**Background**

We are a small firm that builds driverless forklift vehicles to order, each for a single customer's plant. A pharmaceutical producer wants to move pallets between production and store without drivers. Its stations are fixed stands without drives. They lie along both sides of aisles 2 m wide, where the vehicle cannot drive in head-on. We expect to build about 40 vehicles a year, with details that change from customer to customer.

**Goals**

- Carry one EUR pallet (EN 13698-1) with 1,200 kg in all, centred.
- Fetch and deliver it on either side, at stands 600 to 1,200 mm high. The pallet enters and leaves short end first.
- Set it down wholly outside the vehicle, with at least 40 mm between them.
- Resist tipping during a transfer with a factor of at least 1.2.
- Complete a transfer at the highest stand within 45 s.
- Travel at 1.1 m/s or more, and climb short ramps of 3 % fully loaded.
- Work 7 hours on a charge at a mean draw of 900 W.

**Constraints**

- At most 2,500 mm long, 1,600 mm wide and 2,750 mm high without its load, at any lift.
- At most 2,000 kg unladen, for the plant's upper floors.
- Indoors, on dry sealed floors that may dip 5 mm beside the stands.
- The site has 24 V floor charging contacts, and magnets in the floor along the routes.
- One person must be able to change the batteries without a crane.
- People walk in the same aisles: ISO 3691-4 applies.
- This is a premium product. Reliable service counts for more than the purchase price, but 40 a year must carry all costs of preparation.

# The design

## What a sideways transfer demands

The pallet leaves short end first, so its centre must travel half the vehicle's width, plus the gap, plus 600 mm. With a vehicle 1,440 wide over its safety edges and a 50 mm gap, that is 720 + 50 + 600 = 1,370 mm. This case sizes almost everything:

- Load: 1,200 kg × 9.81 = 11.8 kN.
- Roll moment on the mast: 11.8 × 1.37 = 16.1 kN m, plus 1.3 for the extended forks, so 17.4 kN m.
- Travelling mass: 1,950 + 1,200 = 3,150 kg.

## Getting the pallet out

| Option | Result |
|---|---|
| Rigid forks, vehicle turns to the stand | Body and mast of 685 mm plus a 1,200 mm pallet: about 2,180 mm across the corners, so it cannot turn in a 2,000 mm aisle |
| Forks with one sliding stage | 1,370 stroke on 1,300 long forks: no overlap left |
| **Two sliding stages, 685 each** | At full reach the tine's rollers still span 550 mm |

Both forks have a fixed base, a middle stage and a tine. A rack drives the middle stage, and chains over its ends move the tine twice as far. The middle stage lies inside the tine, so only 70 mm of height enters the pallet's 100 mm opening.

## Staying upright

| Option | Result |
|---|---|
| Four rigid corner wheels, 1,600 wide, 2,000 kg | 13.5 / 10.3 kN m = 1.31 on paper, but the central drive wheel loses grip on uneven floors |
| Ballast at 1,440 wide | Factor 1.2 about the load wheels needs about 2,060 kg: too heavy |
| **Four floor jacks, down only for transfers** | 1.48 at 1,950 kg |

The jacks slant outward at 50° inside the legs. Their feet land at y = 705, within the vehicle's width. Restoring moment: 1,950 × 9.81 × 0.705 = 13.5 kN m. Overturning: 11.8 × 0.665 + 1.3 = 9.1 kN m. A level floor takes 62 of the 75 mm stroke.

Reaching out is allowed only with four jacks down and under 1,250 kg. The relief valve caps the lift at roughly 1,600 kg, below the tipping load.

## Lifting

Fork tops rise from 455 to 1,455 mm. A fixed single-stage mast, whose top is 2,040 mm above the floor, does this, and the boom's camera is the highest point at about 2,470.

A direct cylinder would be 2,285 mm long when extended, and its 35 mm rod would buckle at 29 kN against 18.5 kN. Chains over sheaves halve the stroke: 1,285 mm extended, 92 kN against 37 kN. I take the chains.

The carriage rollers stand 700 mm apart, so the roll moment becomes 17.4 / 0.7 = 25 kN of side thrust. Combined rollers take 36 kN axially and push against hard wear strips. A yoke, gussets and two box plates stiffen the carriage.

## What each axis needs and gets

| Axis | Need | Provided |
|---|---|---|
| Traction | 2 % rolling and 3 % ramp: 1.55 kN × 0.125 m = 193 N m | 136 N m steady, 350 peak; gearbox 400 |
| Steering | Scrub at standstill, about 1,000 kg on the wheel: 0.6 × 9.8 kN × 20 mm = 118 N m | 300 N m, 600 peak; crossed roller bearing 281 kN |
| Lift | Load 11.8 + carriage and forks about 4.5 = 16.3 kN | 18.5 kN; 130 bar on a 63 mm bore gives 40 kN, which the chains halve to 20 kN |
| Reach | 0.5 m/s² and 3 % rolling for load and tines, 1,260 kg: 1.0 kN at the tines, 2.0 at the middle stages, plus 0.4 for rolling on the bases. At full reach the rollers press with 16 kN in the tines and 47 on the bases: 1.9 kN for rolling, 3.2 with the acceleration | 2.0 kN, 2.6 peak; slips at 180 N m. Too little at full reach: needs a stronger drive and a higher slip torque, or a start at 0.2 m/s² |
| Jacks | 8 to 12 kN held (estimate) | 25 kN held, 6 kN driving |

In the forks, the outermost base rollers carry up to 7.5 kN each against 12. The middle stage sees 5.9 kN × 0.745 m = 4.4 kN m, about 130 MPa. Rolling contact, not bending, calls for 450 HB steel there.

## Pieces for 40 vehicles a year

No shape may need its own tooling, and customers' details must change with a drawing.

| Family | Material | Process | What it asks of the shape |
|---|---|---|---|
| Chassis, carriage, fork bases | S355, lesser parts S235 | Mostly laser-cut plate, welded | Flat parts; bores and roller pilots finished after welding |
| Mast uprights, tines | S355 | Sawn channel | Stock sections |
| Fork middle stages | Wear steel 450 HB | Milled from bar | All four roller grooves in one set-up, flared ends |
| Covers, console, skirts | S235, mostly 1.9 mm | Laser, bend, weld | Straight bends |
| Hubs, rim, sheaves | C45 | Turned | Bearing seats open to the side |
| Pins, axles, pinions | 42CrMo4 | Turned; pinions hobbed | Circlip grooves, keyways |
| Gear guards | PA12 | Nylon powder printing | Halves that fit round the shaft |
| Electrical plates | Aluminium 5052 | Laser | Flat, to cool the controllers |

Motors, gearboxes, cylinder, power pack, jacks, batteries, bearings and sensors are bought.

## Energy, cables and hose

Two 12 V, 375 Ah gel batteries in series store 9 kWh. Seven hours at 900 W use 6.3 kWh, or 70 %. One battery sits in each shoulder.

An energy chain of 100 mm radius beside the far upright feeds the carriage. The lift hose bends at 100 mm and leaves both fittings straight. Steering stops at ±93° protect the drive motor's cable loop. Most cable openings in plate get grommets or edge trim.

## Stopping for people

Scanners look forward and back. Safety edges line the sides, the rear and the front corners; the middle 760 mm of the front relies on the scanner. There are five stop buttons. The two at the rear stand on folded posts at the legs' ends, 650 mm above the floor: in the rear plate, at 160, a standing person couldn't hit them. The posts keep 75 mm from the pallet. Two force-guided relays in series hold the contactor, brake and valves.

The 16 N m brake gives 16 × 30 / 0.125 = 3.8 kN at the wheel. On a 3 % descent that leaves 0.9 m/s², so 1.3 m/s ends in about 0.9 m plus the reaction time, inside the 3 m scanner field.

## Building and servicing

1. Weld, drill and paint the frames; fit wheels, castors and jacks.
2. Fit the carriage into the mast, and bolt the mast to the bulkhead with eight M16.
3. Build each fork on the bench; screw and dowel it to the carriage.
4. Fit the control plate, then the steered drive as a unit on its own plate, then the power plate, batteries and power pack.
5. Add the console, hoods, front panel, skirts, safety edges, sensor rail and boom.

For a battery change, the hood lifts off, the plug comes out, and a bar and a stop are unscrewed. The 165 kg tray then rolls out sideways onto a trolley. The leads to each hood's stop button, and to the two lamps in the near hood, have in-line plugs and enough slack to reach them, or the hoods would stay tied to the vehicle.

## Check against the brief

| Target | Verdict |
|---|---|
| 1,200 kg | Not met until the fatigue of the leg floors' welds is worked out; fork sag to be tested |
| Stands 600 to 1,200 mm, either side, short end first | Met: about 570 to 1,340, as forks reach out only above 200 mm of lift |
| 40 mm gap | Met: 50 |
| Tipping factor 1.2 | Met at rest by calculation: 1.48; 1.39 with the load 50 mm off centre. Missed in a brake stop at full reach and lift, the worst case. The reach brake has only 0.5 N m, which puts 1.0 kN on the middle stages; with 1.9 of drag at 3 % rolling that makes 2.9 / 2 = 1.45 kN at the load, 2 m up, and leaves 13.5 / 12.0 = 1.12; with the load 50 mm off centre as well, 1.07. The jacks' feet must land at y = 735 instead of 705, for 14.1 / 11.7 = 1.2, or the drag must be proved lower. Tipping, and the brake's hold on the forks, are to be tested |
| Transfer in 45 s | About 37 s before acceleration; to be tested |
| 1.1 m/s | Met: 1.3 forward |
| 3 % ramps | Met for short ramps: needs more than the steady rating |
| 7 h at 900 W | Met on capacity |
| 2,500 × 1,600 × 2,750 mm | Met: 2,242 × 1,440 × about 2,470 |
| 2,000 kg | To be weighed: the drawn pieces add up to about 1,950 |
| 5 mm dips | Met: jacks accept about 6 |
| 24 V contacts, floor magnets | Both fitted: a 100 A contact plate and a 300 mm magnet sensor. The buyer must give the place and current of the site's contacts |
| Battery change by one person | To be tested |
| ISO 3691-4 | To be tested; how people beside the vehicle are kept clear of the moving forks must be worked out first |
| Cost | Not costed |

Trade-offs that I accept, except for the open questions of the leg floors' welds, reversing and the wheel gearbox:

- The leg floor is cut back for the jacks. The strip that runs on past the front jack and the castor is the tightest spot in the frame. At 6.35 mm thick it would see an estimated 290 MPa against 355, but a welded frame under a raised load should keep 1.5 against yield, or 237 MPa. The floors are therefore 9.53 mm thick: 290 × 6.35 / 9.53 = 193 MPa, with a fifth in hand for the extra pull that a stiffer strip draws. The welds' fatigue still has to be worked out, and the vehicle can't be released before that.
- Reversing is limited to 0.3 m/s, against the brief's 1.1. At 2,242 mm long the vehicle can't turn round in a 2 m aisle, so the buyer must say whether every aisle can be left forwards.
- The charging contacts hang to 26 mm above the floor.
- Over the last 100 mm of the middle stages' stroke, one pinion drives each rack alone.
- An emergency stop puts 16 × 30 = 480 N m through a wheel gearbox rated at 400; its maker must confirm the short-time rating before release, or a stronger gearbox must go in.

design.py (build123d, millimetres) builds the pieces and their assembly, and ends with product, the parts list, where each made piece names the folder of its shop programs. Its other words: bodies: what moves as one, the first standing still; joins: how the copies of a body hold; joints: a tree, each at 0 in the pose drawn; stops: copies that meet at the end of a range; couples: gears, screws, belts and cables; rolls: how it runs on the floor; cables: drawn only; order: each copy with the way it comes from, and how far; show: about six seconds of the product at work; along: threaded on before the wire is fixed; carries: the load of its use; yearly: how many are made in a year; spec: the ratings, loads, sizes and flows of such a product; drives: what moves each axis; tools: tool points with their payload. Part 1 of 7:

FILE: design.py
"""Driverless pallet vehicle with a lift mast and two telescopic forks that reach out to either side.

x runs from the front face to the rear, y across (near side -y), z up. Plates are drawn flat, in the
two vehicle coordinates of the plane that they stand in, and grow along their own z.
"""
import functools
import math

from build123d import *


# ---------------------------------------------------------------- stock
THIN, SHEET, T3, T5, T6, T8, T10, T13, T16, T19 = 0.91, 1.9, 3.04, 4.76, 6.35, 7.94, 9.53, 12.7, 15.88, 19.05
BEND_R = 2.5
CLEAR = {3: 3.4, 4: 4.5, 5: 5.5, 6: 6.6, 8: 9, 10: 11, 12: 13.5, 16: 17.5}  # ISO 273
PITCH = {3: 0.5, 4: 0.7, 5: 0.8, 6: 1, 8: 1.25, 10: 1.5, 12: 1.75, 16: 2}
CORE = {3: 2.5, 4: 3.3, 5: 4.2, 6: 5, 8: 6.8, 10: 8.5, 12: 10.2, 16: 14}
BACKLASH, TYRE_BOND, RING_FIT = 0.15, 0.1, 0.02  # on the diameter: the treads' bond line, the bearings' interference
KEY_W, KEY_H, KEY_SEAT, KEY_TOP, KEY_L = 8, 7, 4, 15.8, 32  # DIN 6885 A on a 25 mm shaft
SHAFT_D = 25
CLIPS = {16: (15.2, 1, 21), 30: (28.6, 1.5, 37)}  # DIN 471: groove, thickness, outside

# ---------------------------------------------------------------- chassis
HALF, LENGTH, BODY_L, BODY_H = 690, 2040, 630, 1010
GROUND, DECK_Z = 40, 213
FRAME_Y = HALF - SHEET
DECK_Y = FRAME_Y - 4
UNDER = DECK_Z - T10
NOSE, TAIL = SHEET + T10, LENGTH - T10
LEG_Y = 389
BAY_Y = 300  # inner face of the centre walls
BAY_OUT = BAY_Y + T10
TOP_Z = BODY_H - SHEET
WALL_TOP = TOP_Z - T13
MAST_X = 545
MOUNT_X = MAST_X - T19
BULK_X = MOUNT_X - T13
FLOOR_X = 444  # the castor swings and the front prop stands ahead of the leg's floor
FLOOR_R, CASTOR_ROOM = 50, 260  # a strip of the floor runs past both props and the castor, as the inner wall's flange
SINK = 11.4  # countersink for ISO 10642 M5
JACK_X, JACK_Z = (458, 500), 127
GREASE_AT = (1415, 150)
REAR_BEAM, REAR_BEAM_X = (101.6, 152.4, 6.35), 1955  # its rear face carries the rear scanner
REAR_SCAN, REAR_SCAN_Z, REAR_SCAN_HOLES = (95, 80, 50), 110, 104
REAR_OPENING, REAR_SLOT = (-66, 66, 80, 176), (-260, 260, 138, 168)
REAR_STOP, STOP_LEAD, HOOD_STOP = (430, 650), (1982, 425), (560, 940)  # stop buttons at the rear and beside the forks
STOP_SINK, STOP_SEAT, STOP_DEPTH = 20, 76, 55  # a rear button's head stays behind all that the safety edge gives
RAIL_W, RAIL_Y = 63.5, 270  # top rails under the console
LEDGE, LEDGE_X = (38.1, 25.4), (55, 485)
POST, POST_Y = 25.4, 665
POST_X = (NOSE + 2 + POST / 2, BODY_L - SHEET - POST / 2)
POST_SCREW_Z = (320, 700)
HARNESS_WINDOW = (110, 430, 830, 965)
HOSE_WINDOW = (80, 280, 420, 740)
HOSE_Z, WAY_D, WAY_X, REAR_WAY = 466, 50, 296, (1992, 105)
DECK_CABLE_D, SENSOR_LEAD_D, ARM_LEAD_D, WINDOW_R = 36, 14, 20, 30
SENSOR_LEAD, EDGE_LEAD_Y, REAR_LEAD_Y = (1564, 528), 535, 490
EYE_AT = (1975, 640)
GUIDE_X, GUIDE_Y, GUIDE_Z, GUIDE_W = 948, 640, 443, 110
GUIDE_FLARE, GUIDE_ANGLE = 66, 36
GUIDE_END = ((1137, 377), (1152, DECK_Z))
GUIDE_TAB, GUIDE_TAB_ANGLE = (1022, 345), 25  # the side leans out from here, and leads a pallet in from 50 off centre
ARCH_X, ARCH_TOP_X, ARCH_Z = (1335, 1742), (1392, 1700), 308
REST_X, REST_L, REST_H = 1394, 152.4, 31.75
LOAD_EYE_X, LOAD_EYE_Z, LOAD_EYE_W, LOAD_EYE_H = 1435, 392, 120, 125
LOAD_EYE_OUT, LOAD_EYE_THREAD, LOAD_EYE_HOLES = 52, 8, 80  # bracket and lens stand behind the lip of the guide
BRACKET_X = REST_X + LOAD_EYE_W / 2

# ---------------------------------------------------------------- wheels
WHEEL_D, WHEEL_W, RIM_D = 250, 80, 200
WHEEL_Z = WHEEL_D / 2
LOAD_X, LOAD_Y = 1540, 610
WHEEL_GAP = 5
CHEEK_IN, CHEEK_OUT = LOAD_Y - WHEEL_W / 2 - WHEEL_GAP - T13, LOAD_Y + WHEEL_W / 2 + WHEEL_GAP
CHEEK_L, CHEEK_HOLES = 290, 200  # the holes hold the cheeks while they are bored
WHEEL_BEARING = (40, 80, 18)  # 6208
AXLE_JOURNAL, AXLE_CAP, AXLE_THREAD, AXLE_FIT = 50, (56, 6), 28, 0.05  # the journal slides in the outer cheek, so the cheeks' gap is free
AXLE_L = CHEEK_OUT + T13 - CHEEK_IN - 2
CASTOR_X, CASTOR_Y, CASTOR_TRAIL, CASTOR_D, CASTOR_W = 160, 545, 45, 150, 50
CASTOR_PLATE, CASTOR_HOLES = (135, 110, 8), (105, 80)
CASTOR_PRELOAD = 1000  # N each, set on a scale: the drive wheel keeps 880 kg or more, and its brake needs 780

# ---------------------------------------------------------------- props
# Four slanted screw jacks run down to the floor before the forks leave the middle. Raised, they lie inside the legs; lowered, their feet stand under the safety edges.
PROP_X, PROP_Y, PROP_ANGLE, PROP_STROKE = (375, 1800), 685, 50, 75  # a jack's axis meets the floor at PROP_Y
PROP_WAY = (0, math.sin(math.radians(PROP_ANGLE)), -math.cos(math.radians(PROP_ANGLE)))
PROP_DOWN = round(GROUND / math.cos(math.radians(PROP_ANGLE)), 1)  # the stroke to a level floor; the rest is for dips
PROP_W, PROP_L, PROP_MOUTH, PROP_WEB = 70, 170, 112, 8
PROP_FLANGE, PROP_FLANGE_Y, PROP_HOLES = (130, 190, 12), 581, (108, 160)
PROP_RAM, PROP_TIP, PROP_GUIDE, PROP_NUT = 50, 100, 70, (58, 15)
PROP_FOOT, PROP_FOOT_Y = (80, 30, 3), 705
PROP_MOTOR, PROP_MOTOR_Z, PROP_LEADS, PROP_HATCH_Y = (60, 130), 158, (215, 245), 442

# ---------------------------------------------------------------- steered drive
STEER_X, STEER_RANGE, STEER_STOP = 270, 90, 93
STEER_MODULE, RING_TEETH, STEER_TEETH = 3, 120, 24
RING_Z, RING_FACE, RING_SEAT, RING_SPIGOT = 310, 25, 3, 5
RING_SEAT_D, RING_BORE = 278, 100
SLEW_D, SLEW_OD, SLEW_B, SLEW_PITCH, SLEW_ROLLER = 210, 380, 40, 297.3, 16
SLEW_N, SLEW_PCI, SLEW_PCO, SLEW_SINK = 16, 240, 350, 13
SLEW_Z = RING_Z + RING_FACE + RING_SEAT
SLEW_RECESS, SLEW_FIT, PILOT_FIT = 2, 0.2, 0.05  # the faced recess centres the outer ring within 0.1; the gears close at 0.4
DRIVE_Z = SLEW_Z + SLEW_B - SLEW_RECESS
DRIVE_TOP = DRIVE_Z + T19
DRIVE_HOLE, DRIVE_TOOLING = 316, (380, 480)  # the tooling holes hold the plate while it is faced
MOTOR_Z = SLEW_Z + RING_SPIGOT
MOTOR_D, MOTOR_L, MOTOR_FLANGE, MOTOR_PCD, MOTOR_N = 150, 290, (204, 16), 180, 8
MOTOR_SHAFT, ROTOR = 20, (84, 140)
BRAKE_D, BRAKE_H, BRAKE_PCD = 128, 48, 112
SPUR_RATIO, BEVEL_RATIO, SPUR_CENTRES = 5, 6, 90
HUB_Y, HUB_D, HUB_PILOT, HUB_PCD, HUB_N, RIM_WEB = 22, 112, 60, 86, 5, 13
STEER_ANGLE = 123.75
STEER_CENTRES = STEER_MODULE * (RING_TEETH + STEER_TEETH) / 2
STEER_AT = (STEER_CENTRES * math.cos(math.radians(STEER_ANGLE)), STEER_CENTRES * math.sin(math.radians(STEER_ANGLE)))
STEER_FLANGE, STEER_HOLES, STEER_PILOT = 92, 72, 50
GEAR_HUB = (45, 20)
STEER_PINION_Z, STEER_PINION_FACE, STEER_SHOULDER, END_WASHER = RING_Z - 1, RING_FACE + 2, 32, (CLEAR[10], 36, 5)
STEER_BOX_L, STEER_RATIO, REACH_BOX_L, REACH_RATIO, SUN_D, SUN_L = 118, 60, 128, 125, 18, 51
SERVO_FLANGE, SERVO_PILOT, SERVO_PCD, SERVO_SHAFT, SERVO_TAIL = (80, 9), (70, 3), 90, (14, 30), (10, 32)  # 80 mm servo frame
SERVO_D, SERVO_L, SERVO_ROTOR, SERVO_PLUG = 76, 110, (36, 48), (50, 14, 105)
SERVO_BRAKE_H, SERVO_BRAKE_PCD, ENCODER, ENCODER_PCD = 24, 66, (38, 38), 48
STOP_PIN_D, STOP_PIN_H, STOP_SCREW_R, STOP_SCREW_ANGLES = 30, 36, 200, (-67.5, 0, 67.5)
SWITCH, SWITCH_HOLES = (56, 30, 16), (42, 16)
HOME_R = SLEW_PCI / 2 + STOP_PIN_D / 2 + 3
LEDGE_BOLTS = [(x, y) for x in (-180, 0, 180) for y in (-281, 281)]
SLEW_OUTER = [(SLEW_PCO / 2 * math.cos(a), SLEW_PCO / 2 * math.sin(a)) for a in (math.tau * (k + 0.5) / SLEW_N for k in range(SLEW_N))]

# ---------------------------------------------------------------- mast
MAST_Y, MAST_Z = 320, (60, 2040)
CHANNEL = (139.7, 57.15, 19.05)
MAST_MID = MAST_X + CHANNEL[0] / 2
MAST_REAR = MAST_X + CHANNEL[0]
WEB_Y = MAST_Y - CHANNEL[2]
LOWER_MOUNT, UPPER_MOUNT, CROSS_BAR, HEAD_PLATE = (60, 430), (850, 1245), (1285, 1405), (1848, 1995)
MOUNT_Y, CROSS_Y, HEAD_Y = 300, 282, 298
HEAD_EAR = (190, 255, 2028)
HEAD_BUFFER, HEAD_BUFFER_AT = (22, 16), (234, 2012)
MAST_BOLTS = [(y, z) for y in (-240, 240) for z in (110, 250, 890, 955)]
COLUMN_Y, COLUMN_Z = 85, (1070, 2005)
GUIDE_BAR, GUIDE_BAR_Z = (12.7, 41.275), (1265, 1450, 1640, 1825)  # the screws' heads stay ahead of the sheave pin's circlips
GUIDE_BAR_Y = COLUMN_Y - GUIDE_BAR[0] / 2
RING_LUG = (612, 1990, 84, 50)
SIDE_RAIL, SIDE_RAIL_X, SIDE_RAIL_Z = (25.4, 9.525), 645, (1015, 1432)
SIDE_TAB = (60, 48)
RATING_AT, RATING = (628, 1815), (70, 190)
LIFT_EYE, LIFT_EYE_Z, LIFT_EYE_HOLE = 94, (1912, 2120), (46, 66)
LIFT_EYE_BOLTS = [(y, z) for y in (-24, 24) for z in (1932, 1974)]
DUCT, DUCT_Z, DUCT_SCREW_Z = (38.1, 44.45, 3.175), (1290, 1775), (1340, 1730)
DUCT_Y = (MAST_Y + WEB_Y) / 2
LIMIT_Z = (95, 1900)  # the switches see the carriage arm's foot and top within 25 of the stroke's ends
WEAR_STRIP, WEAR_STRIP_Z, WEAR_LEAD = 50, (115, 1905), (0.5, 10)  # for the rollers' side thrust, 25 kN at full reach; the top is bevelled

# ---------------------------------------------------------------- lift
LIFT = 1000
CYL_X, CYL_Z = 628, 400
CYL_BORE, CYL_ROD, CYL_TUBE, CYL_PIN, CYL_EYE, CYL_EYE_W = 63, 35, 75, 30, 60, 35
CYL_NECK, CYL_BASE, CYL_PISTON, CYL_GLAND, CYL_FRONT, CYL_SPARE = 34, 28, 50, 67, 692, 5
CYL_PINS = 785
LUG_Y = CYL_EYE_W / 2 + 1
SHEAVE_Z = CYL_Z + CYL_PINS
SHEAVE_BEARING, SHEAVE_SPACER = (30, 62, 16), 4  # 6206
SHEAVE_D, SHEAVE_RIM, SHEAVE_GROOVE, CHAIN_D = 106, 126, 21, 14
SHEAVE_W = 2 * SHEAVE_BEARING[2] + SHEAVE_SPACER
CHAIN_R = (SHEAVE_D + CHAIN_D) / 2
CHAIN_Y = CYL_EYE_W / 2 + SHEAVE_SPACER + SHEAVE_W / 2
CROSSHEAD_Y, CROSSHEAD_D, CROSSHEAD_T = CHAIN_Y + SHEAVE_W / 2 + SHEAVE_SPACER, 146, 10
SADDLE_Z, ANCHOR_Z = 880, 240
ANCHOR_STUD, ANCHOR_HEAD, ANCHOR_SET = 78, 44, 28
ANCHOR_TOP = T19 + ANCHOR_SET + ANCHOR_HEAD
ROLLER_D, ROLLER_Z, ROLLER_HOLES = 101.2, (160, 860), 40
ROLLER_SEAT, ROLLER_SHIM, ROLLER_PLAY = 74, 2, 0.4  # packs of 0 to 4 set the play in the mast as it was welded
STOP_BLOCK, STOP_BLOCK_HOLES = (80, 44), 44
STOP_BLOCK_Z = (ROLLER_Z[0] - (ROLLER_D + STOP_BLOCK[1]) / 2, ROLLER_Z[1] + LIFT + (ROLLER_D + STOP_BLOCK[1]) / 2)
WIRE_AT, WIRE_BOX = (-150, 330), (130, 70, 90)
WIRE_X, WIRE_Z = 655, 880
LOOP, LOOP_R, LOOP_Y, LOOP_LOW = (28, 40), 100, 357, 90  # energy chain, beside the far upright
LOOP_X, LOOP_Z = (MAST_REAR + LOOP[0] / 2, MAST_REAR + LOOP[0] / 2 + 2 * LOOP_R), (770, 270)
LOOP_END, LOOP_HOLES = 60, 30

# ---------------------------------------------------------------- carriage
ARM_Y = 238
ARM_OUT = ARM_Y + T19
BACK_X, BACK_Z, BACK_WINDOW = 712, (88, 896), (-120, 120, 430, 700)
ARM_TOP = 920
TIE_X, TIE_GAP = (580, 830), 100  # a yoke between the arms takes an upper roller's side thrust, 25 kN at full reach, round the crosshead
GUSSET, GUSSET_SNIPE = 80, 10  # four lead the lower rollers' side thrust into the box plates
BOX_Z = (95, 200)  # two plates close the arms to a box, which takes the 17 kN m of a full load reached out
LEAD_WAY = (130, 240)
FORK_Z = 320
ARM_Z = FORK_Z - T13
ARM_END = 1790
SEAT_X, SEAT_Y = (1195, 1765), (ARM_Y - 6, 305)
MOTOR_PLATE_X, BEARING_PLATE_X = 1090, (1238, 1708)
COUPLING, COUPLING_HUB, REACH_STUB = (65, 95), 40, 55  # the gearbox need not lie true to the shaft
LIMITER, SLIP_TORQUE = (80, 36), 180  # N m: a tine that strikes something puts 1.4 kN into its chain, a third of what breaks it
REACH_BOX_D, REACH_HOLES = 115, 92
REACH_DRIVE_L = REACH_BOX_L + SERVO_L + SERVO_BRAKE_H + ENCODER[1]
UNIT_L, UNIT_W, UNIT_HOLES, UNIT_FLANGE, UNIT_HUB, UNIT_RING, UNIT_B, UNIT_SCREW = 130, 68, 99, 13, 27, 33.7, 34.1, 31.5  # UCFL205
UNIT_BOLT_HOLE, UNIT_WASHER = 16, (13, 24, 2.5)  # the play in the holes sets the reach gears' backlash

# ---------------------------------------------------------------- telescopic forks
LOAD_CENTRE, FORK_PITCH, FORK_L, FORK_TOP = 1480, 380, 1300, 455
FORK_X = (LOAD_CENTRE - FORK_PITCH / 2, LOAD_CENTRE + FORK_PITCH / 2)
STAGE, REACH_LIFT = 685, 200  # each stage's stroke, which sets a pallet down 50 clear of the safety edge; the lift that clears the pallet guides
TINE = (177.8, 69.85, 9.525)
TINE_IN = TINE[0] / 2 - TINE[2]
TRACK, TRACK_GAP, GROOVE = (146.05, 57.15), 2, (34.9, 15)  # the middle stage lies within the tine's depth
TRACK_TOP = FORK_TOP - TINE[2] - TRACK_GAP
TRACK_Z, TRACK_LOW = TRACK_TOP - TRACK[1] / 2, TRACK_TOP - TRACK[1]
GROOVE_Z = (TRACK_Z - GROOVE[0] / 2, TRACK_Z + GROOVE[0] / 2)
LEAD_IN, LEAD_SLOPE, RAMP_D, RAMP_SHY = 15, 0.1, 50, 0.5  # the grooves flare at both ends, where the rollers come back under load
SPINE_IN = 18.2
SPINE_OUT = SPINE_IN + T13
TRACK_IN = SPINE_OUT + TRACK_GAP
GROOVE_FLOORS = ((TRACK_IN + GROOVE[1], 1), (TRACK[0] / 2 - GROOVE[1], -1))  # and the way into the metal
SHIM_D, SHIM_T, CAM_PLAY = 22, 1, 0.3  # packed at assembly to leave the rollers' thrust pads this play
CAM_D, CAM_W = 34.7, TRACK_GAP + GROOVE[1] - SHIM_T - CAM_PLAY
BASE_STUD, TINE_STUD, TINE_COLLAR = (12, 13), (10, 10.5), TINE_IN - TRACK[0] / 2 - TRACK_GAP
CAM_Y = (-625, -575, -75, 75, 575, 625)
SPINE_Z = (FORK_Z + T13, 429)
BASE_W, BASE_SLOT = 152, 116
BASE_BOLTS = [(u, v) for u in (-56, 56) for v in (-283, 283)]
BASE_DOWEL, BASE_DOWEL_Y = (8, 24), 283  # reamed through seat and base together, once the gears mesh
RACK, RACK_L, RACK_GAPS = (15.875, 31.75), 1297, 165
RACK_SCREW_Y = (-560, -400, -240, -80, 80, 240, 400, 560)
RACK_SHIM, RACK_ROOM = (5.3, 15, 1), 0.3  # packs of 0 to 2 leave the teeth this room
FORK_MODULE, PINION_TEETH, GEAR_TEETH, PINION_Y = 2.5, 32, 52, 62.6
RACK_LINE = GROOVE_Z[1] - RACK_SHIM[2] - RACK[1] + FORK_MODULE
PINION_R, GEAR_R = FORK_MODULE * PINION_TEETH / 2, FORK_MODULE * GEAR_TEETH / 2
PINION_Z = RACK_LINE - RACK_ROOM - PINION_R
SHAFT_Z = PINION_Z - math.sqrt((PINION_R + GEAR_R) ** 2 - PINION_Y ** 2)
PINION_PHASE = math.degrees((8 * math.pi * FORK_MODULE - PINION_Y) / PINION_R)
PINION_PIN, PINION_HUB, BUSH = 16, (32, 33), (16, 22, 25)
GEAR_FACE, PINION_SHIM = 16, (16.2, 30, 1.5)
COUPLING_X = MOTOR_PLATE_X + REACH_STUB - COUPLING_HUB
SHAFT_X = (COUPLING_X + COUPLING[1] - COUPLING_HUB, 1760)
GUARD_U, GUARD_V, GUARD_WALL, GUARD_SCREWS = 34, 125, 3, ((-10, 136), (10, 136))
SPINE_COVER = (92, 24)
WIDE_WASHER = (6.4, 18, 1.6)
KEY_X = (SHAFT_X[0] + COUPLING_HUB / 2, FORK_X[0] + GEAR_HUB[1] / 2, FORK_X[1] + GEAR_HUB[1] / 2)
CHAIN_U, CHAIN_END, REACH_CHAIN_D = 13, FORK_L / 2 - 24, 5
CHAIN_WAY, CHAIN_NOTCH = (12.7, 7), 56
CHAIN_ROLLER_D, CHAIN_ROLLER_Z = 36, 420
TENSION_Z, END_BLOCK_TOP = 380, 387
TENSION_SHIM = (5.3, 9, 6)  # a pack of 0 to 10 sets the chain, whose pitch is 8
BASE_ANCHOR, BASE_ANCHOR_Y = (9, 10, 34), CHAIN_END - TENSION_SHIM[2]
TINE_ANCHOR, TINE_ANCHOR_Y, TINE_ANCHOR_SCREWS = (11, 44, 7.5), CHAIN_END - 8, (0, 20)
STOP_U, STOP_WAY, STOP_D, FORK_STOP = 53, (9.525, 5), 8, (25.4, 51, 20)  # a pin runs in a blind groove of the middle stage
TINE_PIN_Y = FORK_L / 2 - 12
STOP_END = TINE_PIN_Y - STAGE - STOP_D / 2
BASE_STOP = (STOP_U, STOP_END)
CENTRE_SWITCH = (64, FORK_L / 2 - 14)  # one at each end: both are covered only while the middle stages, which are geared together, are in
TINE_SWITCH, SWITCH_EAR, SWITCH_GAP = (-84, CENTRE_SWITCH[1]), 28, 3  # and one under each end of each tine's flange
ARM_LEAD = (FORK_X[0] + CENTRE_SWITCH[0], 276)
STATION_EYE_X, PALLET_EYE_X = 1450, 1510

# ---------------------------------------------------------------- covers
SEAM_Y, SKIRT_Y, SKIRT_Z = -288, 382, 155
HOOD_TAB = (710, 221)
HOOD_IN, HOOD_NOTCH = 305, 338
LOUVRE_X, LOUVRE_L, LOUVRE_W, LOUVRE_Z, LOUVRE_PITCH, LOUVRE_N = (156, 383), 182, 10, 909, 21, 5
LAMP, LAMP_HOLES, LAMP_Y, LAMP_Z = (226, 67, 7), 190, 487, (886, 959)
LATCH, LATCH_Z, LATCH_Y, LATCH_X, LATCH_LOW = (60, 18), 813, 462, 566, (260, 175)
HOOK_IN, HOOK_DROP = 20, 8
SET_BACK = 2.5  # the console and the far hood leave the front sheets room to lift off their hooks
RIB_Y, RIB_X, RIB_Z, RIB_PIN, RIB_PIN_X, RIB_PIN_Z = 283, 42, (274, 980), (8, 28), 26, (300, 680, 940)
RING_TOP = LATCH_Z - LATCH[1] / 2 - 0.5
PANEL_SCREWS, PANEL_HOLE = ((267, 122), (267, 72)), (85, 114)
PANEL_EAR, PANEL_EAR_Y = (276, 252), (210, 305)  # two small screws hold the panel to ears of the front plate
HOOD_HOLES = ((53, 207), (74, 207))
KEY_AT, SOCKET_AT, RECEIVER_AT = (-214, 705), (-214, 536), (514, 774)
PANEL_BORE = 22.3
CONSOLE_Z, CONSOLE_Y, CONSOLE_LEAN, CONSOLE_L = (TOP_Z + T5, 1290), (287, 243), 60, 518
CONSOLE_H = CONSOLE_Z[1] - CONSOLE_Z[0]
FOOT_Y, FOOT_SCREWS = 304, [(x, y) for x in (30, 85, 492) for y in (-296, 296)]
FRONT_TILT = math.degrees(math.atan2(CONSOLE_LEAN, CONSOLE_H))
SIDE_TILT = math.degrees(math.atan2(CONSOLE_Y[0] - CONSOLE_Y[1], CONSOLE_H))
CONSOLE_LAMP_Z = 228
VENT, VENT_Y, VENT_Z = (120, 8), (-150, 0, 150), (240, 260)  # let charging gas out at the highest point
BEACON_AT, STOP_AT, CONSOLE_CABLE = (122, 0), (305, -195), (330, 150)
GROMMET_D, BEACON_SCREWS = 60, ((0, -32), (0, 32))
POCKET, POCKET_AT = (336, 190, 24), (293, 56)
SCAN_Y, SCAN_W, SCAN_L, SCAN_CORNER = -279, 132, 172, 26
SCAN_HOOD_Z, SCAN_GUARD_Z = (108, 228), (46, 86)
SCAN_BACK_X = SHEET - T8
SCAN_SCREWS, SCAN_BOLTS, SCAN_CABLE = ((SCAN_Y, 135), (SCAN_Y, 185)), ((-234, 62), (-234, 150)), (-252, 168)
SCAN_FLANGE_SCREWS = ((-360, 60), (-360, 184))
BUMPER, BUMPER_Z = 30, 52
EDGE_RAIL, EDGE_WALL, EDGE_BARB, EDGE_CHAMBER = (18, 8), 2.5, (0.8, 2), (12, 19)
REAR_BUMPER_Y = (2 - HALF, HALF - 2)
FRONT_BUMPER_Y, SHORT_BUMPER_X, LONG_BUMPER_X = (SKIRT_Y, HALF + BUMPER), (4, 456), (514, LENGTH + 24)
FRONT_BUMPER_SCREWS, SHORT_BUMPER_SCREWS, LONG_BUMPER_SCREWS, REAR_BUMPER_SCREWS = (430, 640), (60, 400), (580, 1050, 1700, 1990), (-600, -200, 200, 600)
FRONT_SKIRT_SCREWS = [(y, z) for y in (SKIRT_Y + 16, HALF - 26) for z in (80, 138)]
SHORT_SKIRT_SCREWS, MIDDLE_SKIRT_SCREWS = ((26, 80), (26, 138), (430, 138)), ((532, 138), (665, 80))
LONG_SKIRT_SCREWS = tuple((830 + 298 * k, 80) for k in range(5))
SIDE_SKIRT_SCREWS = SHORT_SKIRT_SCREWS + MIDDLE_SKIRT_SCREWS + LONG_SKIRT_SCREWS
SKIRT_X, SKIRT_TONGUE, LONG_SKIRT_Z, SKIRT_GAP = (14, 512, 680), 775, 96, 2  # the seams of a side's three skirts
BODY_STRIP, LEG_STRIP, STRIP_W = (8, HOOD_TAB[0] - 2, 179), (HOOD_TAB[0] + 3, LENGTH, 193), 38

# ---------------------------------------------------------------- boom, sensor rail and display
BOOM, BOOM_Y, BOOM_Z, BOOM_ANGLE = (38.1, 3.175), 118, 1952, 44
BOOM_X = MOUNT_X - T10
BOOM_FOOT, BOOM_SCREWS = (116, 88), (88, 60)
ARM, ARM_SPAN, ARM_LOW = (76.2, 50.8, 3.175), (85, 505), 2315
BOOM_L = (ARM_LOW - BOOM_Z) / math.sin(math.radians(BOOM_ANGLE))
BOOM_TIP = BOOM_X - BOOM_L * math.cos(math.radians(BOOM_ANGLE))
ARM_X, ARM_MID = BOOM_TIP - 8, ARM_LOW + ARM[1] / 2
BOOM_PLATE_Y = ARM_SPAN[0] - T10
READER, READER_AT, READER_HOLES = (152, 142, 64), (164, 2228), 110
READER_SEAM, READER_COVER_SCREWS, READER_PLUG = 44, ((62, -48), (62, 48)), (14, 40)
CAMERA_AT, CAMERA_HOLES = (160, 2425), 40
CLAMP_Y, CLAMP_HOLES = 455, (62, 88)
BAR, BAR_X, BAR_Y, BAR_Z, BAR_SCREW_Y = (25.4, 3.175), 490, 510, 1797, 52
SENSOR, SENSOR_AT = (84, 80, 34), (BAR_X + 34, BAR_Z - 30)
SWIVEL_X, SWIVEL_Y, SWIVEL_Z = 490, -28, (1560, 1682)
SWIVEL_SCREWS = [(SWIVEL_Y + y, 1640) for y in (-20, 20)]
TUBE_D, TUBE_Z, TUBE_X, ELBOW_D = 48, 1730, (45, 330), 68
DISPLAY, DISPLAY_X, DISPLAY_TOP = (258, 56, 213), -28, 1643
CLIP_AT = ((SWIVEL_Y, 1478), (105, 1428), (200, 1428))

# ---------------------------------------------------------------- supply and control
BATTERY, BATTERY_AT = (286, 324, 630), (456, 489)  # a tray of six cells 93 x 158 to IEC 60254-2
ROLLER_RAIL, ROLLER_RAIL_HOLES, ROLLER_RAIL_END = (30, BATTERY[1], 20), (0, 150), (4, 40)  # each battery rolls out sideways, onto a trolley
ROLLER_RAILS = [(BATTERY_AT[0] + x, BATTERY_AT[1] - 0.5) for x in (-80, 80)]
BATTERY_GUIDE, BATTERY_STOP, BATTERY_STOP_HOLES = (12.7, 306, 38.1), (240, 25.4, 41.275), (200, 0)
BATTERY_LUG = 5  # the tray's lug lies on the stop, and the same screws hold both down
BATTERY_STOP_AT = (BATTERY_AT[0], BATTERY_AT[1] + (BATTERY[1] + BATTERY_STOP[1]) / 2 + 0.5)
RING_X, RING_Y, RING_WINDOW = (10, 310), HALF - 8, (40, 290, 368, 585)  # the shoulder's ring ends ahead of the battery
BATTERY_BAR_X, BATTERY_BAR_Y, BATTERY_BAR_NOSE, BAR_SEAT_X = (276, BODY_L - 4), 653, 40, 240  # a bar goes on from there to the rear post, and comes off for a change
BATTERY_BAR_SCREWS = ((293, POST_Y), (POST_X[1], POST_Y))
CONNECTOR, CONNECTOR_AT, CONNECTOR_HOLES, CONNECTOR_POLES = (70, 34), (215, 620), (92, 0), 34
CONNECTOR_DROP, CONNECTOR_FLANGE, CONNECTOR_GRIP, CONNECTOR_NOSE = 50, 5, 70, (60, 24, 30)
BATTERY_Z, BATTERY_GUIDE_X = DECK_Z + ROLLER_RAIL[2], (BATTERY[0] + BATTERY_GUIDE[0]) / 2 + 2
ISOLATOR, ISOLATOR_AT, ISOLATOR_Y, ISOLATOR_HOLES, ISOLATOR_KNOB = (70, 60), (130, 735), 660, (56, 0), (36, 46)
PACK_AT, PACK_MOUNTS, MOUNT_H = (162, 490), (224, 150), 30
TANK, VALVE_BLOCK, PUMP_MOTOR_L, PACK_SCREWS = (190, 230, 170), (116, 56), 220, (98, 98)
HOSE_X, HOSE_R = 400, 100  # EN 857 2SC, DN 10: it leaves both fittings straight
RISER_X = 375  # the pump's safety lead rises behind the sweep of the steered motor's phase leads
POWER_PLATE, CONTROL_PLATE = (24, 316, 256, 786), (-205, 205, 560, 985)
POWER_SCREWS = [(x, z) for x in (36, 304) for z in (268, 500, 775)]
CONTROL_SCREWS = [(y, z) for y in (-192, 192) for z in (573, 972)]
# width, height, depth, terminals; and where it sits on its plate
TRACTION_DRIVE, PUMP_DRIVE = ((140, 190, 72, 5), (122, 668)), ((90, 190, 62, 5), (248, 668))
SERVO_DRIVE, SERVO_AT = (72, 140, 52, 4), ((88, 485), (168, 485))
BRANCH_FUSES, PRECHARGE = ((80, 140, 46, 6), (252, 485)), ((36, 110, 46, 3), (131, 325))
CONTACTOR, FUSE, MINUS_BAR = ((62, 110, 76, 2), (77, 325)), ((44, 120, 42, 2), (180, 325)), ((72, 120, 36, 4), (252, 325))
CONTROLLER, SAFETY, GYRO = ((190, 160, 62, 7), (-80, 880)), ((200, 140, 78, 14), (-98, 680)), ((60, 80, 36, 1), (60, 920))
CONVERTER = ((76, 140, 46, 3), (150, 870))
JUNCTION, CARRIAGE_JUNCTION = ((260, 80, 36, 16), (0, 125)), ((150, 80, 36, 9), (-150, 330))
JACK_FUSES = ((160, 90, 44, 4), (0, 220))
BOARD, BOARD_CORNER, BOARD_AT, STANDOFF = (150, 100, 1.6), 3, (100, 680), 12
BOARD_HOLES = ((-70, -45), (12.5, -45), (70, -45), (-70, 45), (-12.5, 45), (70, 45))
BOARD_POSTS = [(BOARD_AT[0] - x, BOARD_AT[1] + y) for x, y in BOARD_HOLES]
BOARD_TERMINALS, BOARD_ROW = (-50, -25, 0, 25, 50), 40
GUIDE_SENSOR, GUIDE_SENSOR_SCREWS = (300, 46, 44), ((-130, 66), (130, 66))
CHARGER, CHARGER_AT, CHARGER_HOLES = (220, 130, 14), (180, 349), 190  # between the tracks of the wheels

# ---------------------------------------------------------------- load: EN 13698-1
PALLET, PALLET_N, BOARD_T, BLOCK_H, PALLET_CORNER = (800, 1200, 144), 9, 22, 78, 17
PALLET_Z = FORK_TOP - BOARD_T - BLOCK_H

LOW = (Align.CENTER, Align.CENTER, Align.MIN)
HIGH = (Align.CENTER, Align.CENTER, Align.MAX)
UP, DOWN, FORE, AFT, NEAR, FAR = (0, 0, 1), (0, 0, -1), (-1, 0, 0), (1, 0, 0), (0, -1, 0), (0, 1, 0)
SIDES = (-1, 1)


# ================================================================ features
def polar(r, angle):
    return r * math.cos(math.radians(angle)), r * math.sin(math.radians(angle))


def bolt_circle(d, count, start=0):
    return [polar(d / 2, start + 360 * k / count) for k in range(count)]


def grid(centre, size):
    """The corners of a rectangle of holes; a size of 0 gives a pair."""
    return sorted({(centre[0] + i * size[0] / 2, centre[1] + j * size[1] / 2) for i in SIDES for j in SIDES})


def mirrored(points):
    return [(s * a, b) for s in SIDES for a, b in points]


def outline(*points, mode=Mode.ADD):
    turn = sum(a[0] * b[1] - a[1] * b[0] for a, b in zip(points, points[1:] + points[:1]))
    Polygon(*(points if turn > 0 else points[::-1]), align=None, mode=mode)


def field(a0, a1, b0, b1, r=0, mode=Mode.ADD):
    with Locations(((a0 + a1) / 2, (b0 + b1) / 2)):
        RectangleRounded(abs(a1 - a0), abs(b1 - b0), r, mode=mode) if r else Rectangle(abs(a1 - a0), abs(b1 - b0), mode=mode)


def window(a0, a1, b0, b1, r=0):
    field(a0, a1, b0, b1, r, Mode.SUBTRACT)


def holes(d, points):
    with Locations(*points):
        Circle(d / 2, mode=Mode.SUBTRACT)


def block(x0, x1, y0, y1, z0, z1, mode=Mode.ADD):
    with Locations(((x0 + x1) / 2, (y0 + y1) / 2, (z0 + z1) / 2)):
        Box(abs(x1 - x0), abs(y1 - y0), abs(z1 - z0), mode=mode)


def rod(d, start, way, length, mode=Mode.ADD):
    with Locations(at(start, way)):
        Cylinder(d / 2, length, align=LOW, mode=mode)


def bore(d, start, way, length):
    rod(d, start, way, length, Mode.SUBTRACT)


def bores(d, points, z, depth):
    with Locations(*[(x, y, z) for x, y in points]):
        Cylinder(d / 2, depth, align=LOW, mode=Mode.SUBTRACT)


def blind_thread(d, start, way, depth):
    """A tapped hole: the thread, three pitches of core hole, and the drill's point."""
    core, deep = CORE[d] / 2, depth + 3 * PITCH[d]
    half = section((0, 0), (d / 2, 0), (d / 2, depth), (core, depth), (core, deep), (0, deep + core / math.tan(math.radians(59))))
    revolve(at(start, way) * half, Axis(start, way), mode=Mode.SUBTRACT)


def section(*points):
    """Half of a round piece, as radius and height."""
    with BuildSketch(Plane.XZ) as half:
        outline(*points)
    return half.sketch


def folded(points, t, r=BEND_R):
    """The edge of a bent sheet: one face runs through the points, and the metal lies to their left."""
    line = [Vector(p) for p in points]
    left = [Vector(-(b - a).Y, (b - a).X).normalized() for a, b in zip(line, line[1:])]
    inner = [p + (m + n) * (t / (1 + m.dot(n))) for p, m, n in zip(line, left[:1] + left, left + left[-1:])]
    with BuildSketch() as edge:
        outline(*[(p.X, p.Y) for p in line + inner[::-1]])
        for k in range(1, len(line) - 1):
            turns_left = left[k - 1].cross(left[k]).Z > 0
            for corner, radius in ((line[k], r + t * turns_left), (inner[k], r + t * (not turns_left))):
                fillet(edge.vertices().sort_by_distance(corner)[0], radius)
    return edge.sketch


def gear_outline(module, teeth):
    """Involute teeth of 20 degrees, the first on +x."""
    pitch, pressure = module * teeth / 2, math.radians(20)
    base, root, tip = pitch * math.cos(pressure), pitch - 1.25 * module, pitch + 1.1 * module
    start = max(root, base)

    def half(r):
        roll = math.acos(min(1, base / r))
        return math.degrees((math.pi * module / 2 - BACKLASH) / (2 * pitch) + math.tan(pressure) - pressure - math.tan(roll) + roll)

    edges = []
    for a in (360 * k / teeth for k in range(teeth)):
        for s in SIDES:
            edges.append(Edge.make_three_point_arc(*[polar(r, a + s * half(r)) for r in (start, (start + tip) / 2, tip)]))
            if start > root:
                edges.append(Edge.make_line(polar(root, a + s * half(root)), polar(start, a + s * half(start))))
        edges.append(Edge.make_line(polar(tip, a - half(tip)), polar(tip, a + half(tip))))
        edges.append(Edge.make_line(polar(root, a + half(root)), polar(root, a + 360 / teeth - half(root))))
    return Wire(edges)


def hob(module, teeth, z, face):
    """Cuts the teeth into the blank."""
    waste = Face(Wire.make_circle(module * (teeth / 2 + 3)), [gear_outline(module, teeth)])
    extrude(Pos(0, 0, z) * waste, amount=face, dir=UP, mode=Mode.SUBTRACT)


def root_fillet(gear, r, z):
    """Rounds the corner between a gear's hub and its face."""
    fillet(gear.edges().filter_by_position(Axis.Z, z - 0.1, z + 0.1).filter_by(GeomType.CIRCLE).filter_by(lambda edge: abs(edge.radius - r) < 0.1), 1.5)


def blank_r(module, teeth):
    return module * (teeth / 2 + 1)


def channel_section(w, h, wall):
    with BuildSketch() as channel:
        field(-w / 2, w / 2, 0, h)
        window(wall - w / 2, w / 2 - wall, wall, h)
    return channel.sketch


def tube_section(w, h, wall):
    with BuildSketch() as tube:
        RectangleRounded(w, h, 1.5 * wall)
        RectangleRounded(w - 2 * wall, h - 2 * wall, 0.5 * wall, mode=Mode.SUBTRACT)
    return tube.sketch


# ================================================================ places
def at(point, way=UP, x=None):
    """At the point, with the piece's z along the way."""
    return Location(Plane(point, x_dir=x or (FAR if abs(Vector(way).X) > 0.9 else AFT), z_dir=way))


def across(x):
    """For a plate drawn in y and z, with its front face at x."""
    return at((x, 0, 0), AFT)


def along(y, t):
    """For a plate drawn in x and z: the near and the far one, with their inner faces at -y and y."""
    return [at((0, -y, 0), NEAR), at((0, y + t, 0), NEAR)]


def level(z, t):
    """For a plate drawn in x and y on the far side, with its underside at z: the near one is turned over."""
    return [at((0, 0, z + t), DOWN), at((0, 0, z))]


# ================================================================ chassis, welded
def make_deck():
    with BuildPart() as deck:
        with BuildSketch():
            outline((6, BAY_OUT), (MOUNT_X, BAY_OUT), (MOUNT_X, MAST_Y + 10), (BODY_L, MAST_Y + 10), (BODY_L + 55, LEG_Y - 4),
                    (LENGTH - 4, LEG_Y - 4), (LENGTH - 4, DECK_Y), (6, DECK_Y))
            window(LOAD_X - CHEEK_L / 2 - 0.5, LOAD_X + CHEEK_L / 2 + 0.5, CHEEK_IN - 0.3, CHEEK_OUT + T13 + 0.3)
            holes(10, grid((CASTOR_X, CASTOR_Y), CASTOR_HOLES))
            holes(8, grid(PACK_AT, PACK_MOUNTS) + [p for x in PROP_X for p in grid((x, PROP_FLANGE_Y), PROP_HOLES)] + grid(BATTERY_STOP_AT, BATTERY_STOP_HOLES))
            holes(6, [p for rail in ROLLER_RAILS for p in grid(rail, ROLLER_RAIL_HOLES)])
            holes(12, [EYE_AT])
            holes(DECK_CABLE_D, [CHARGER_AT])
            holes(SENSOR_LEAD_D, [SENSOR_LEAD, STOP_LEAD])
        extrude(amount=T10)
    return deck.part


def make_leg_outer_wall():
    with BuildPart() as wall:
        with BuildSketch():
            field(NOSE, TAIL, GROUND, UNDER)
            window(*JACK_X, GROUND + 18, JACK_Z, 5)
            holes(AXLE_JOURNAL + 6, [(LOAD_X, WHEEL_Z)])
            holes(22, [GREASE_AT])
            holes(6, [(x, BUMPER_Z) for x in SHORT_BUMPER_SCREWS + LONG_BUMPER_SCREWS] + list(SIDE_SKIRT_SCREWS))
        extrude(amount=T8)
    return wall.part


def make_leg_inner_wall():
    with BuildPart() as wall:
        with BuildSketch():
            field(NOSE, TAIL, GROUND, UNDER)
            holes(AXLE_CAP[0] + 14, [(LOAD_X, WHEEL_Z)])  # way to the axle's bolt
            holes(WAY_D, [(WAY_X, WHEEL_Z), REAR_WAY])
        extrude(amount=T8)
    return wall.part


def make_leg_floor():
    with BuildPart() as floor:
        with BuildSketch():
            field(NOSE, TAIL, LEG_Y + T8, FRAME_Y - T8)
            window(-FLOOR_R, FLOOR_X, PROP_HATCH_Y, FRAME_Y + FLOOR_R, FLOOR_R)
            holes(CASTOR_ROOM, [(CASTOR_X, CASTOR_Y)])
            window(LOAD_X - WHEEL_D / 2 - 6, LOAD_X + WHEEL_D / 2 + 6, CHEEK_IN + T13, CHEEK_OUT, 6)
            window(PROP_X[1] - PROP_FLANGE[0] / 2 - 3, PROP_X[1] + PROP_FLANGE[0] / 2 + 3, PROP_HATCH_Y, FRAME_Y + FLOOR_R, FLOOR_R)
        extrude(amount=T10)
    return floor.part


def make_charger_seat():
    with BuildPart() as seat:
        with BuildSketch():
            field(CHARGER_AT[0] - CHARGER[0] / 2, CHARGER_AT[0] + CHARGER[0] / 2, BAY_OUT, LEG_Y)
            holes(6, grid(CHARGER_AT, (CHARGER_HOLES, 0)))
            holes(DECK_CABLE_D, [CHARGER_AT])
        extrude(amount=T10)
    return seat.part


def make_battery_guide():
    with BuildPart() as guide:
        Box(*BATTERY_GUIDE, align=LOW)
    return guide.part


def make_battery_stop():
    with BuildPart() as stop:
        Box(*BATTERY_STOP, align=LOW)
        bores(CLEAR[8], grid((0, 0), BATTERY_STOP_HOLES), 0, BATTERY_STOP[2])
    return stop.part


def make_isolator_plate():
    with BuildPart() as plate:
        with BuildSketch():
            field(ISOLATOR_AT[0] - 45, ISOLATOR_AT[0] + 45, ISOLATOR_AT[1] - 45, RING_TOP - T6)
            holes(ISOLATOR_KNOB[0] + 2, [ISOLATOR_AT])
            holes(CLEAR[5], grid(ISOLATOR_AT, ISOLATOR_HOLES))
        extrude(amount=T6)
    return plate.part


def make_front_plate():
    with BuildPart() as plate:
        with BuildSketch():
            field(-DECK_Y, DECK_Y, GROUND, UNDER)
            for s in SIDES:
                field(s * PANEL_EAR_Y[0], s * PANEL_EAR_Y[1], GROUND, PANEL_EAR[1] + 14, 5)
            window(LATCH_LOW[0] - LATCH[0] / 2 - 3, LATCH_LOW[0] + LATCH[0] / 2 + 3, LATCH_LOW[1] - LATCH[1] / 2 - 0.5, UNDER)
            holes(5, mirrored([PANEL_EAR]))
            holes(8, PANEL_SCREWS)
            holes(6, mirrored([(y, BUMPER_Z) for y in FRONT_BUMPER_SCREWS] + FRONT_SKIRT_SCREWS) + [*GUIDE_SENSOR_SCREWS, *SCAN_FLANGE_SCREWS])
            holes(CLEAR[6], SCAN_SCREWS + SCAN_BOLTS)
            holes(18, [SCAN_CABLE])
            holes(11, mirrored([(EDGE_LEAD_Y, BUMPER_Z)]))
            holes(22, [PANEL_HOLE])
        extrude(amount=T10)
    return plate.part


def make_latch_keeper():
    with BuildPart() as keeper:
        Box(50, 24, T8, align=(Align.CENTER, Align.MAX, Align.MIN))
    return keeper.part


def make_rear_plate():
    with BuildPart() as plate:
        with BuildSketch():
            field(-DECK_Y, DECK_Y, GROUND, UNDER)
            holes(6, [(y, BUMPER_Z) for y in REAR_BUMPER_SCREWS])
            holes(11, [(REAR_LEAD_Y, BUMPER_Z)])
            window(*REAR_OPENING, 8)
            window(*REAR_SLOT, 8)
        extrude(amount=T10)
    return plate.part


def make_stop_post():  # lifts a rear stop button to a standing person's hand; its open side faces the mast
    half = STOP_SEAT / 2
    with BuildPart() as post:
        with BuildSketch(Plane.XZ.offset(-half)):
            add(folded([(half, -STOP_DEPTH), (half, 0), (-half, 0), (-half, -STOP_DEPTH)], T3, 3.5))
        extrude(amount=half + REAR_STOP[1] - DECK_Z)
        bore(PANEL_BORE, (0, 0, 0), DOWN, T3)
    return post.part


def make_rear_beam():
    with BuildPart() as beam:
        extrude(tube_section(*REAR_BEAM), amount=LEG_Y, both=True)
        bore(8, (0, -REAR_BEAM[1] / 2, 0), FAR, 10)  # vent
        for s in SIDES:
            bore(6, (REAR_BEAM[0] / 2, REAR_SCAN_Z - UNDER + REAR_BEAM[1] / 2, s * REAR_SCAN_HOLES / 2), FORE, REAR_BEAM[2])
    return beam.part


def make_bulkhead():
    with BuildPart() as plate:
        with BuildSketch():
            field(-LEG_Y, LEG_Y, GROUND, UNDER)
            field(-BAY_OUT, BAY_OUT, GROUND, WALL_TOP)
            holes(CLEAR[16], MAST_BOLTS)
            holes(6, CONTROL_SCREWS)
            holes(5, device_holes(*JUNCTION) + device_holes(*JACK_FUSES))
            holes(WAY_D, [(0, HOSE_Z), (WIRE_AT[0], HOSE_Z)])
        extrude(amount=T13)
    return plate.part


def make_centre_wall():
    with BuildPart() as wall:
        with BuildSketch():
            field(NOSE, BULK_X, GROUND, WALL_TOP)
            window(*HARNESS_WINDOW, WINDOW_R)
            window(*HOSE_WINDOW, WINDOW_R)
            holes(WAY_D, [(WAY_X, WHEEL_Z)])
            holes(6, POWER_SCREWS)
            holes(RIB_PIN[0], [(RIB_PIN_X, z) for z in RIB_PIN_Z])
        extrude(amount=T10)
    return wall.part


def make_drive_ledge():
    with BuildPart() as ledge:
        with BuildSketch():
            Rectangle(LEDGE_X[1] - LEDGE_X[0], LEDGE[0])
            holes(12, sorted({(x, 0) for x, y in LEDGE_BOLTS}))
        extrude(amount=LEDGE[1])
    return ledge.part


def make_top_rail():
    with BuildPart() as rail:
        with BuildSketch():
            field(NOSE - 2, MOUNT_X - 2, RAIL_Y, RAIL_Y + RAIL_W)
            holes(5, [p for p in FOOT_SCREWS if p[1] > 0])
        extrude(amount=T13)
    return rail.part


def make_corner_post():
    with BuildPart() as post:
        Box(POST, POST, RING_TOP - T6 - DECK_Z, align=LOW)
        for z in POST_SCREW_Z:
            blind_thread(6, (POST / 2, 0, z - DECK_Z), FORE, 11)
        blind_thread(8, (0, 0, RING_TOP - T6 - DECK_Z), DOWN, 14)
    return post.part

def make_shoulder_ring():  # carries a battery's socket; the front latch hooks into its slot
    (front, rear), notch = RING_X, (BATTERY_BAR_X[0] - 2, BATTERY_BAR_Y - 2)
    with BuildPart() as ring:
        with BuildSketch():
            outline((front, BAY_OUT), (rear, BAY_OUT), (rear, notch[1]), notch, (notch[0], RING_Y), (front, RING_Y))
            window(*RING_WINDOW, 15)
            window(HOOK_IN - 0.3, HOOK_IN + 9, LATCH_Y - 24, LATCH_Y + 24, 2)
            with Locations(CONNECTOR_AT):
                RectangleRounded(CONNECTOR[0] + 1, CONNECTOR[1] + 1, 3, mode=Mode.SUBTRACT)
            holes(5, grid(CONNECTOR_AT, CONNECTOR_HOLES))
        extrude(amount=T6)
    return ring.part


def make_bar_seat():
    with BuildPart() as seat:
        with BuildSketch():
            field(BAR_SEAT_X, RING_X[1], BATTERY_BAR_Y - 10, RING_Y, 2)
            holes(8, BATTERY_BAR_SCREWS[:1])
        extrude(amount=T10)
    return seat.part


def make_battery_bar():  # holds the tray's top from the side and from behind; the side latch hooks into its slot
    with BuildPart() as bar:
        with BuildSketch():
            field(*BATTERY_BAR_X, BATTERY_BAR_Y, RING_Y, 3)
            field(BATTERY_AT[0] + BATTERY[0] / 2 + 3, BATTERY_BAR_X[1], BATTERY_BAR_Y - BATTERY_BAR_NOSE, RING_Y, 3)
            window(LATCH_X - 24, LATCH_X + 24, HALF - HOOK_IN - 9, HALF - HOOK_IN + 0.3, 2)
            holes(CLEAR[8], BATTERY_BAR_SCREWS)
        extrude(amount=T6)
    return bar.part


def wheel_cheek(axle):
    """Both cheeks of a wheel are bored in line after welding."""
    with BuildPart() as cheek:
        with BuildSketch() as plate:
            field(LOAD_X - CHEEK_L / 2, LOAD_X + CHEEK_L / 2, GROUND + T10, DECK_Z)
            outline((ARCH_X[0], DECK_Z), (ARCH_X[1], DECK_Z), (ARCH_TOP_X[1], ARCH_Z), (ARCH_TOP_X[0], ARCH_Z))
            fillet(plate.vertices().group_by(Axis.Y)[-1], 9)
            holes(axle + AXLE_FIT, [(LOAD_X, WHEEL_Z)])
            holes(CLEAR[6], grid((LOAD_X, WHEEL_Z), (CHEEK_HOLES, 0)))
        extrude(amount=T13)
    return cheek.part


def make_inner_cheek():
    return wheel_cheek(WHEEL_BEARING[0])


def make_outer_cheek():
    return wheel_cheek(AXLE_JOURNAL)


def make_wheel_arch():
    foot = [(x + (top - x) * 0.05, DECK_Z + (ARCH_Z - DECK_Z) * 0.05) for x, top in zip(ARCH_X, ARCH_TOP_X)]
    with BuildPart() as arch:
        extrude(folded([foot[0], (ARCH_TOP_X[0], ARCH_Z), (ARCH_TOP_X[1], ARCH_Z), foot[1]], T6, 8), amount=CHEEK_OUT + T13 - CHEEK_IN)
    return arch.part


def make_pallet_rest():
    with BuildPart() as rest:
        Box(REST_L, CHEEK_OUT + T13 - CHEEK_IN, REST_H, align=LOW)
        for x, y in grid(((LOAD_EYE_W - REST_L) / 2, 0), (LOAD_EYE_HOLES, 0)):
            blind_thread(6, (x, y, REST_H), DOWN, 12)
    return rest.part


def make_guide_face():
    tip = polar(GUIDE_FLARE, 90 + GUIDE_ANGLE)
    with BuildPart() as guide:
        extrude(folded([(GUIDE_X + T6, DECK_Z), (GUIDE_X + T6, GUIDE_Z), (GUIDE_X + T6 + tip[0], GUIDE_Z + tip[1])], T6, 8), amount=GUIDE_W)
    return guide.part


def make_far_guide_side():
    """A slot frees the part beside the pallet, which leans outward."""
    (tab_x, bend_z), (top_x, top_z) = GUIDE_TAB, GUIDE_END[0]
    root, lip = bend_z - 16, (GUIDE_Y + (top_z + 8 - bend_z) * math.tan(math.radians(GUIDE_TAB_ANGLE)), top_z + 8)
    with BuildPart() as guide:
        with BuildSketch(Plane.XZ.offset(-GUIDE_Y)):
            outline((GUIDE_X + T6, DECK_Z), (GUIDE_X + T6, GUIDE_Z - 4), (GUIDE_X + 60, GUIDE_Z - 14), (tab_x - 8, top_z + 22), (tab_x - 8, root), (top_x, root), GUIDE_END[1])
        extrude(amount=T6, dir=NEAR)
        with BuildSketch(Plane.YZ.offset(tab_x)):
            add(folded([(GUIDE_Y, root), (GUIDE_Y, bend_z), lip], T6, 8))
        extrude(amount=top_x - tab_x)
    return guide.part


def make_near_guide_side():
    far = make_far_guide_side()
    with BuildPart() as guide:
        mirror(far, Plane.XZ)
    return guide.part


def make_load_eye_bracket():
    with BuildPart() as bracket:
        with BuildSketch(Plane.YZ):
            add(folded([(-LOAD_EYE_OUT, LOAD_EYE_H), (-LOAD_EYE_OUT, 0), (16, 0)], T3, 3.5))
        extrude(amount=LOAD_EYE_W / 2, both=True)
        bores(CLEAR[6], grid((0, 0), (LOAD_EYE_HOLES, 0)), 0, T3)
        bore(18.5, (LOAD_EYE_X - BRACKET_X, -LOAD_EYE_OUT, LOAD_EYE_Z - ARCH_Z - T6 - REST_H), FAR, T3)
    return bracket.part


# ================================================================ wheels
def make_load_hub():
    r, w, seat, b = (RIM_D - TYRE_BOND) / 2, WHEEL_W / 2, (WHEEL_BEARING[1] - RING_FIT) / 2, WHEEL_BEARING[2]
    with BuildPart() as hub:
        revolve(section((seat + 0.8, -w), (r - 1, -w), (r, 1 - w), (r, w - 1), (r - 1, w), (seat + 0.8, w), (seat, w - 0.8), (seat, w - b),
                        (seat - 5, w - b), (seat - 5, b - w), (seat, b - w), (seat, 0.8 - w)), Axis.Z)
    return hub.part
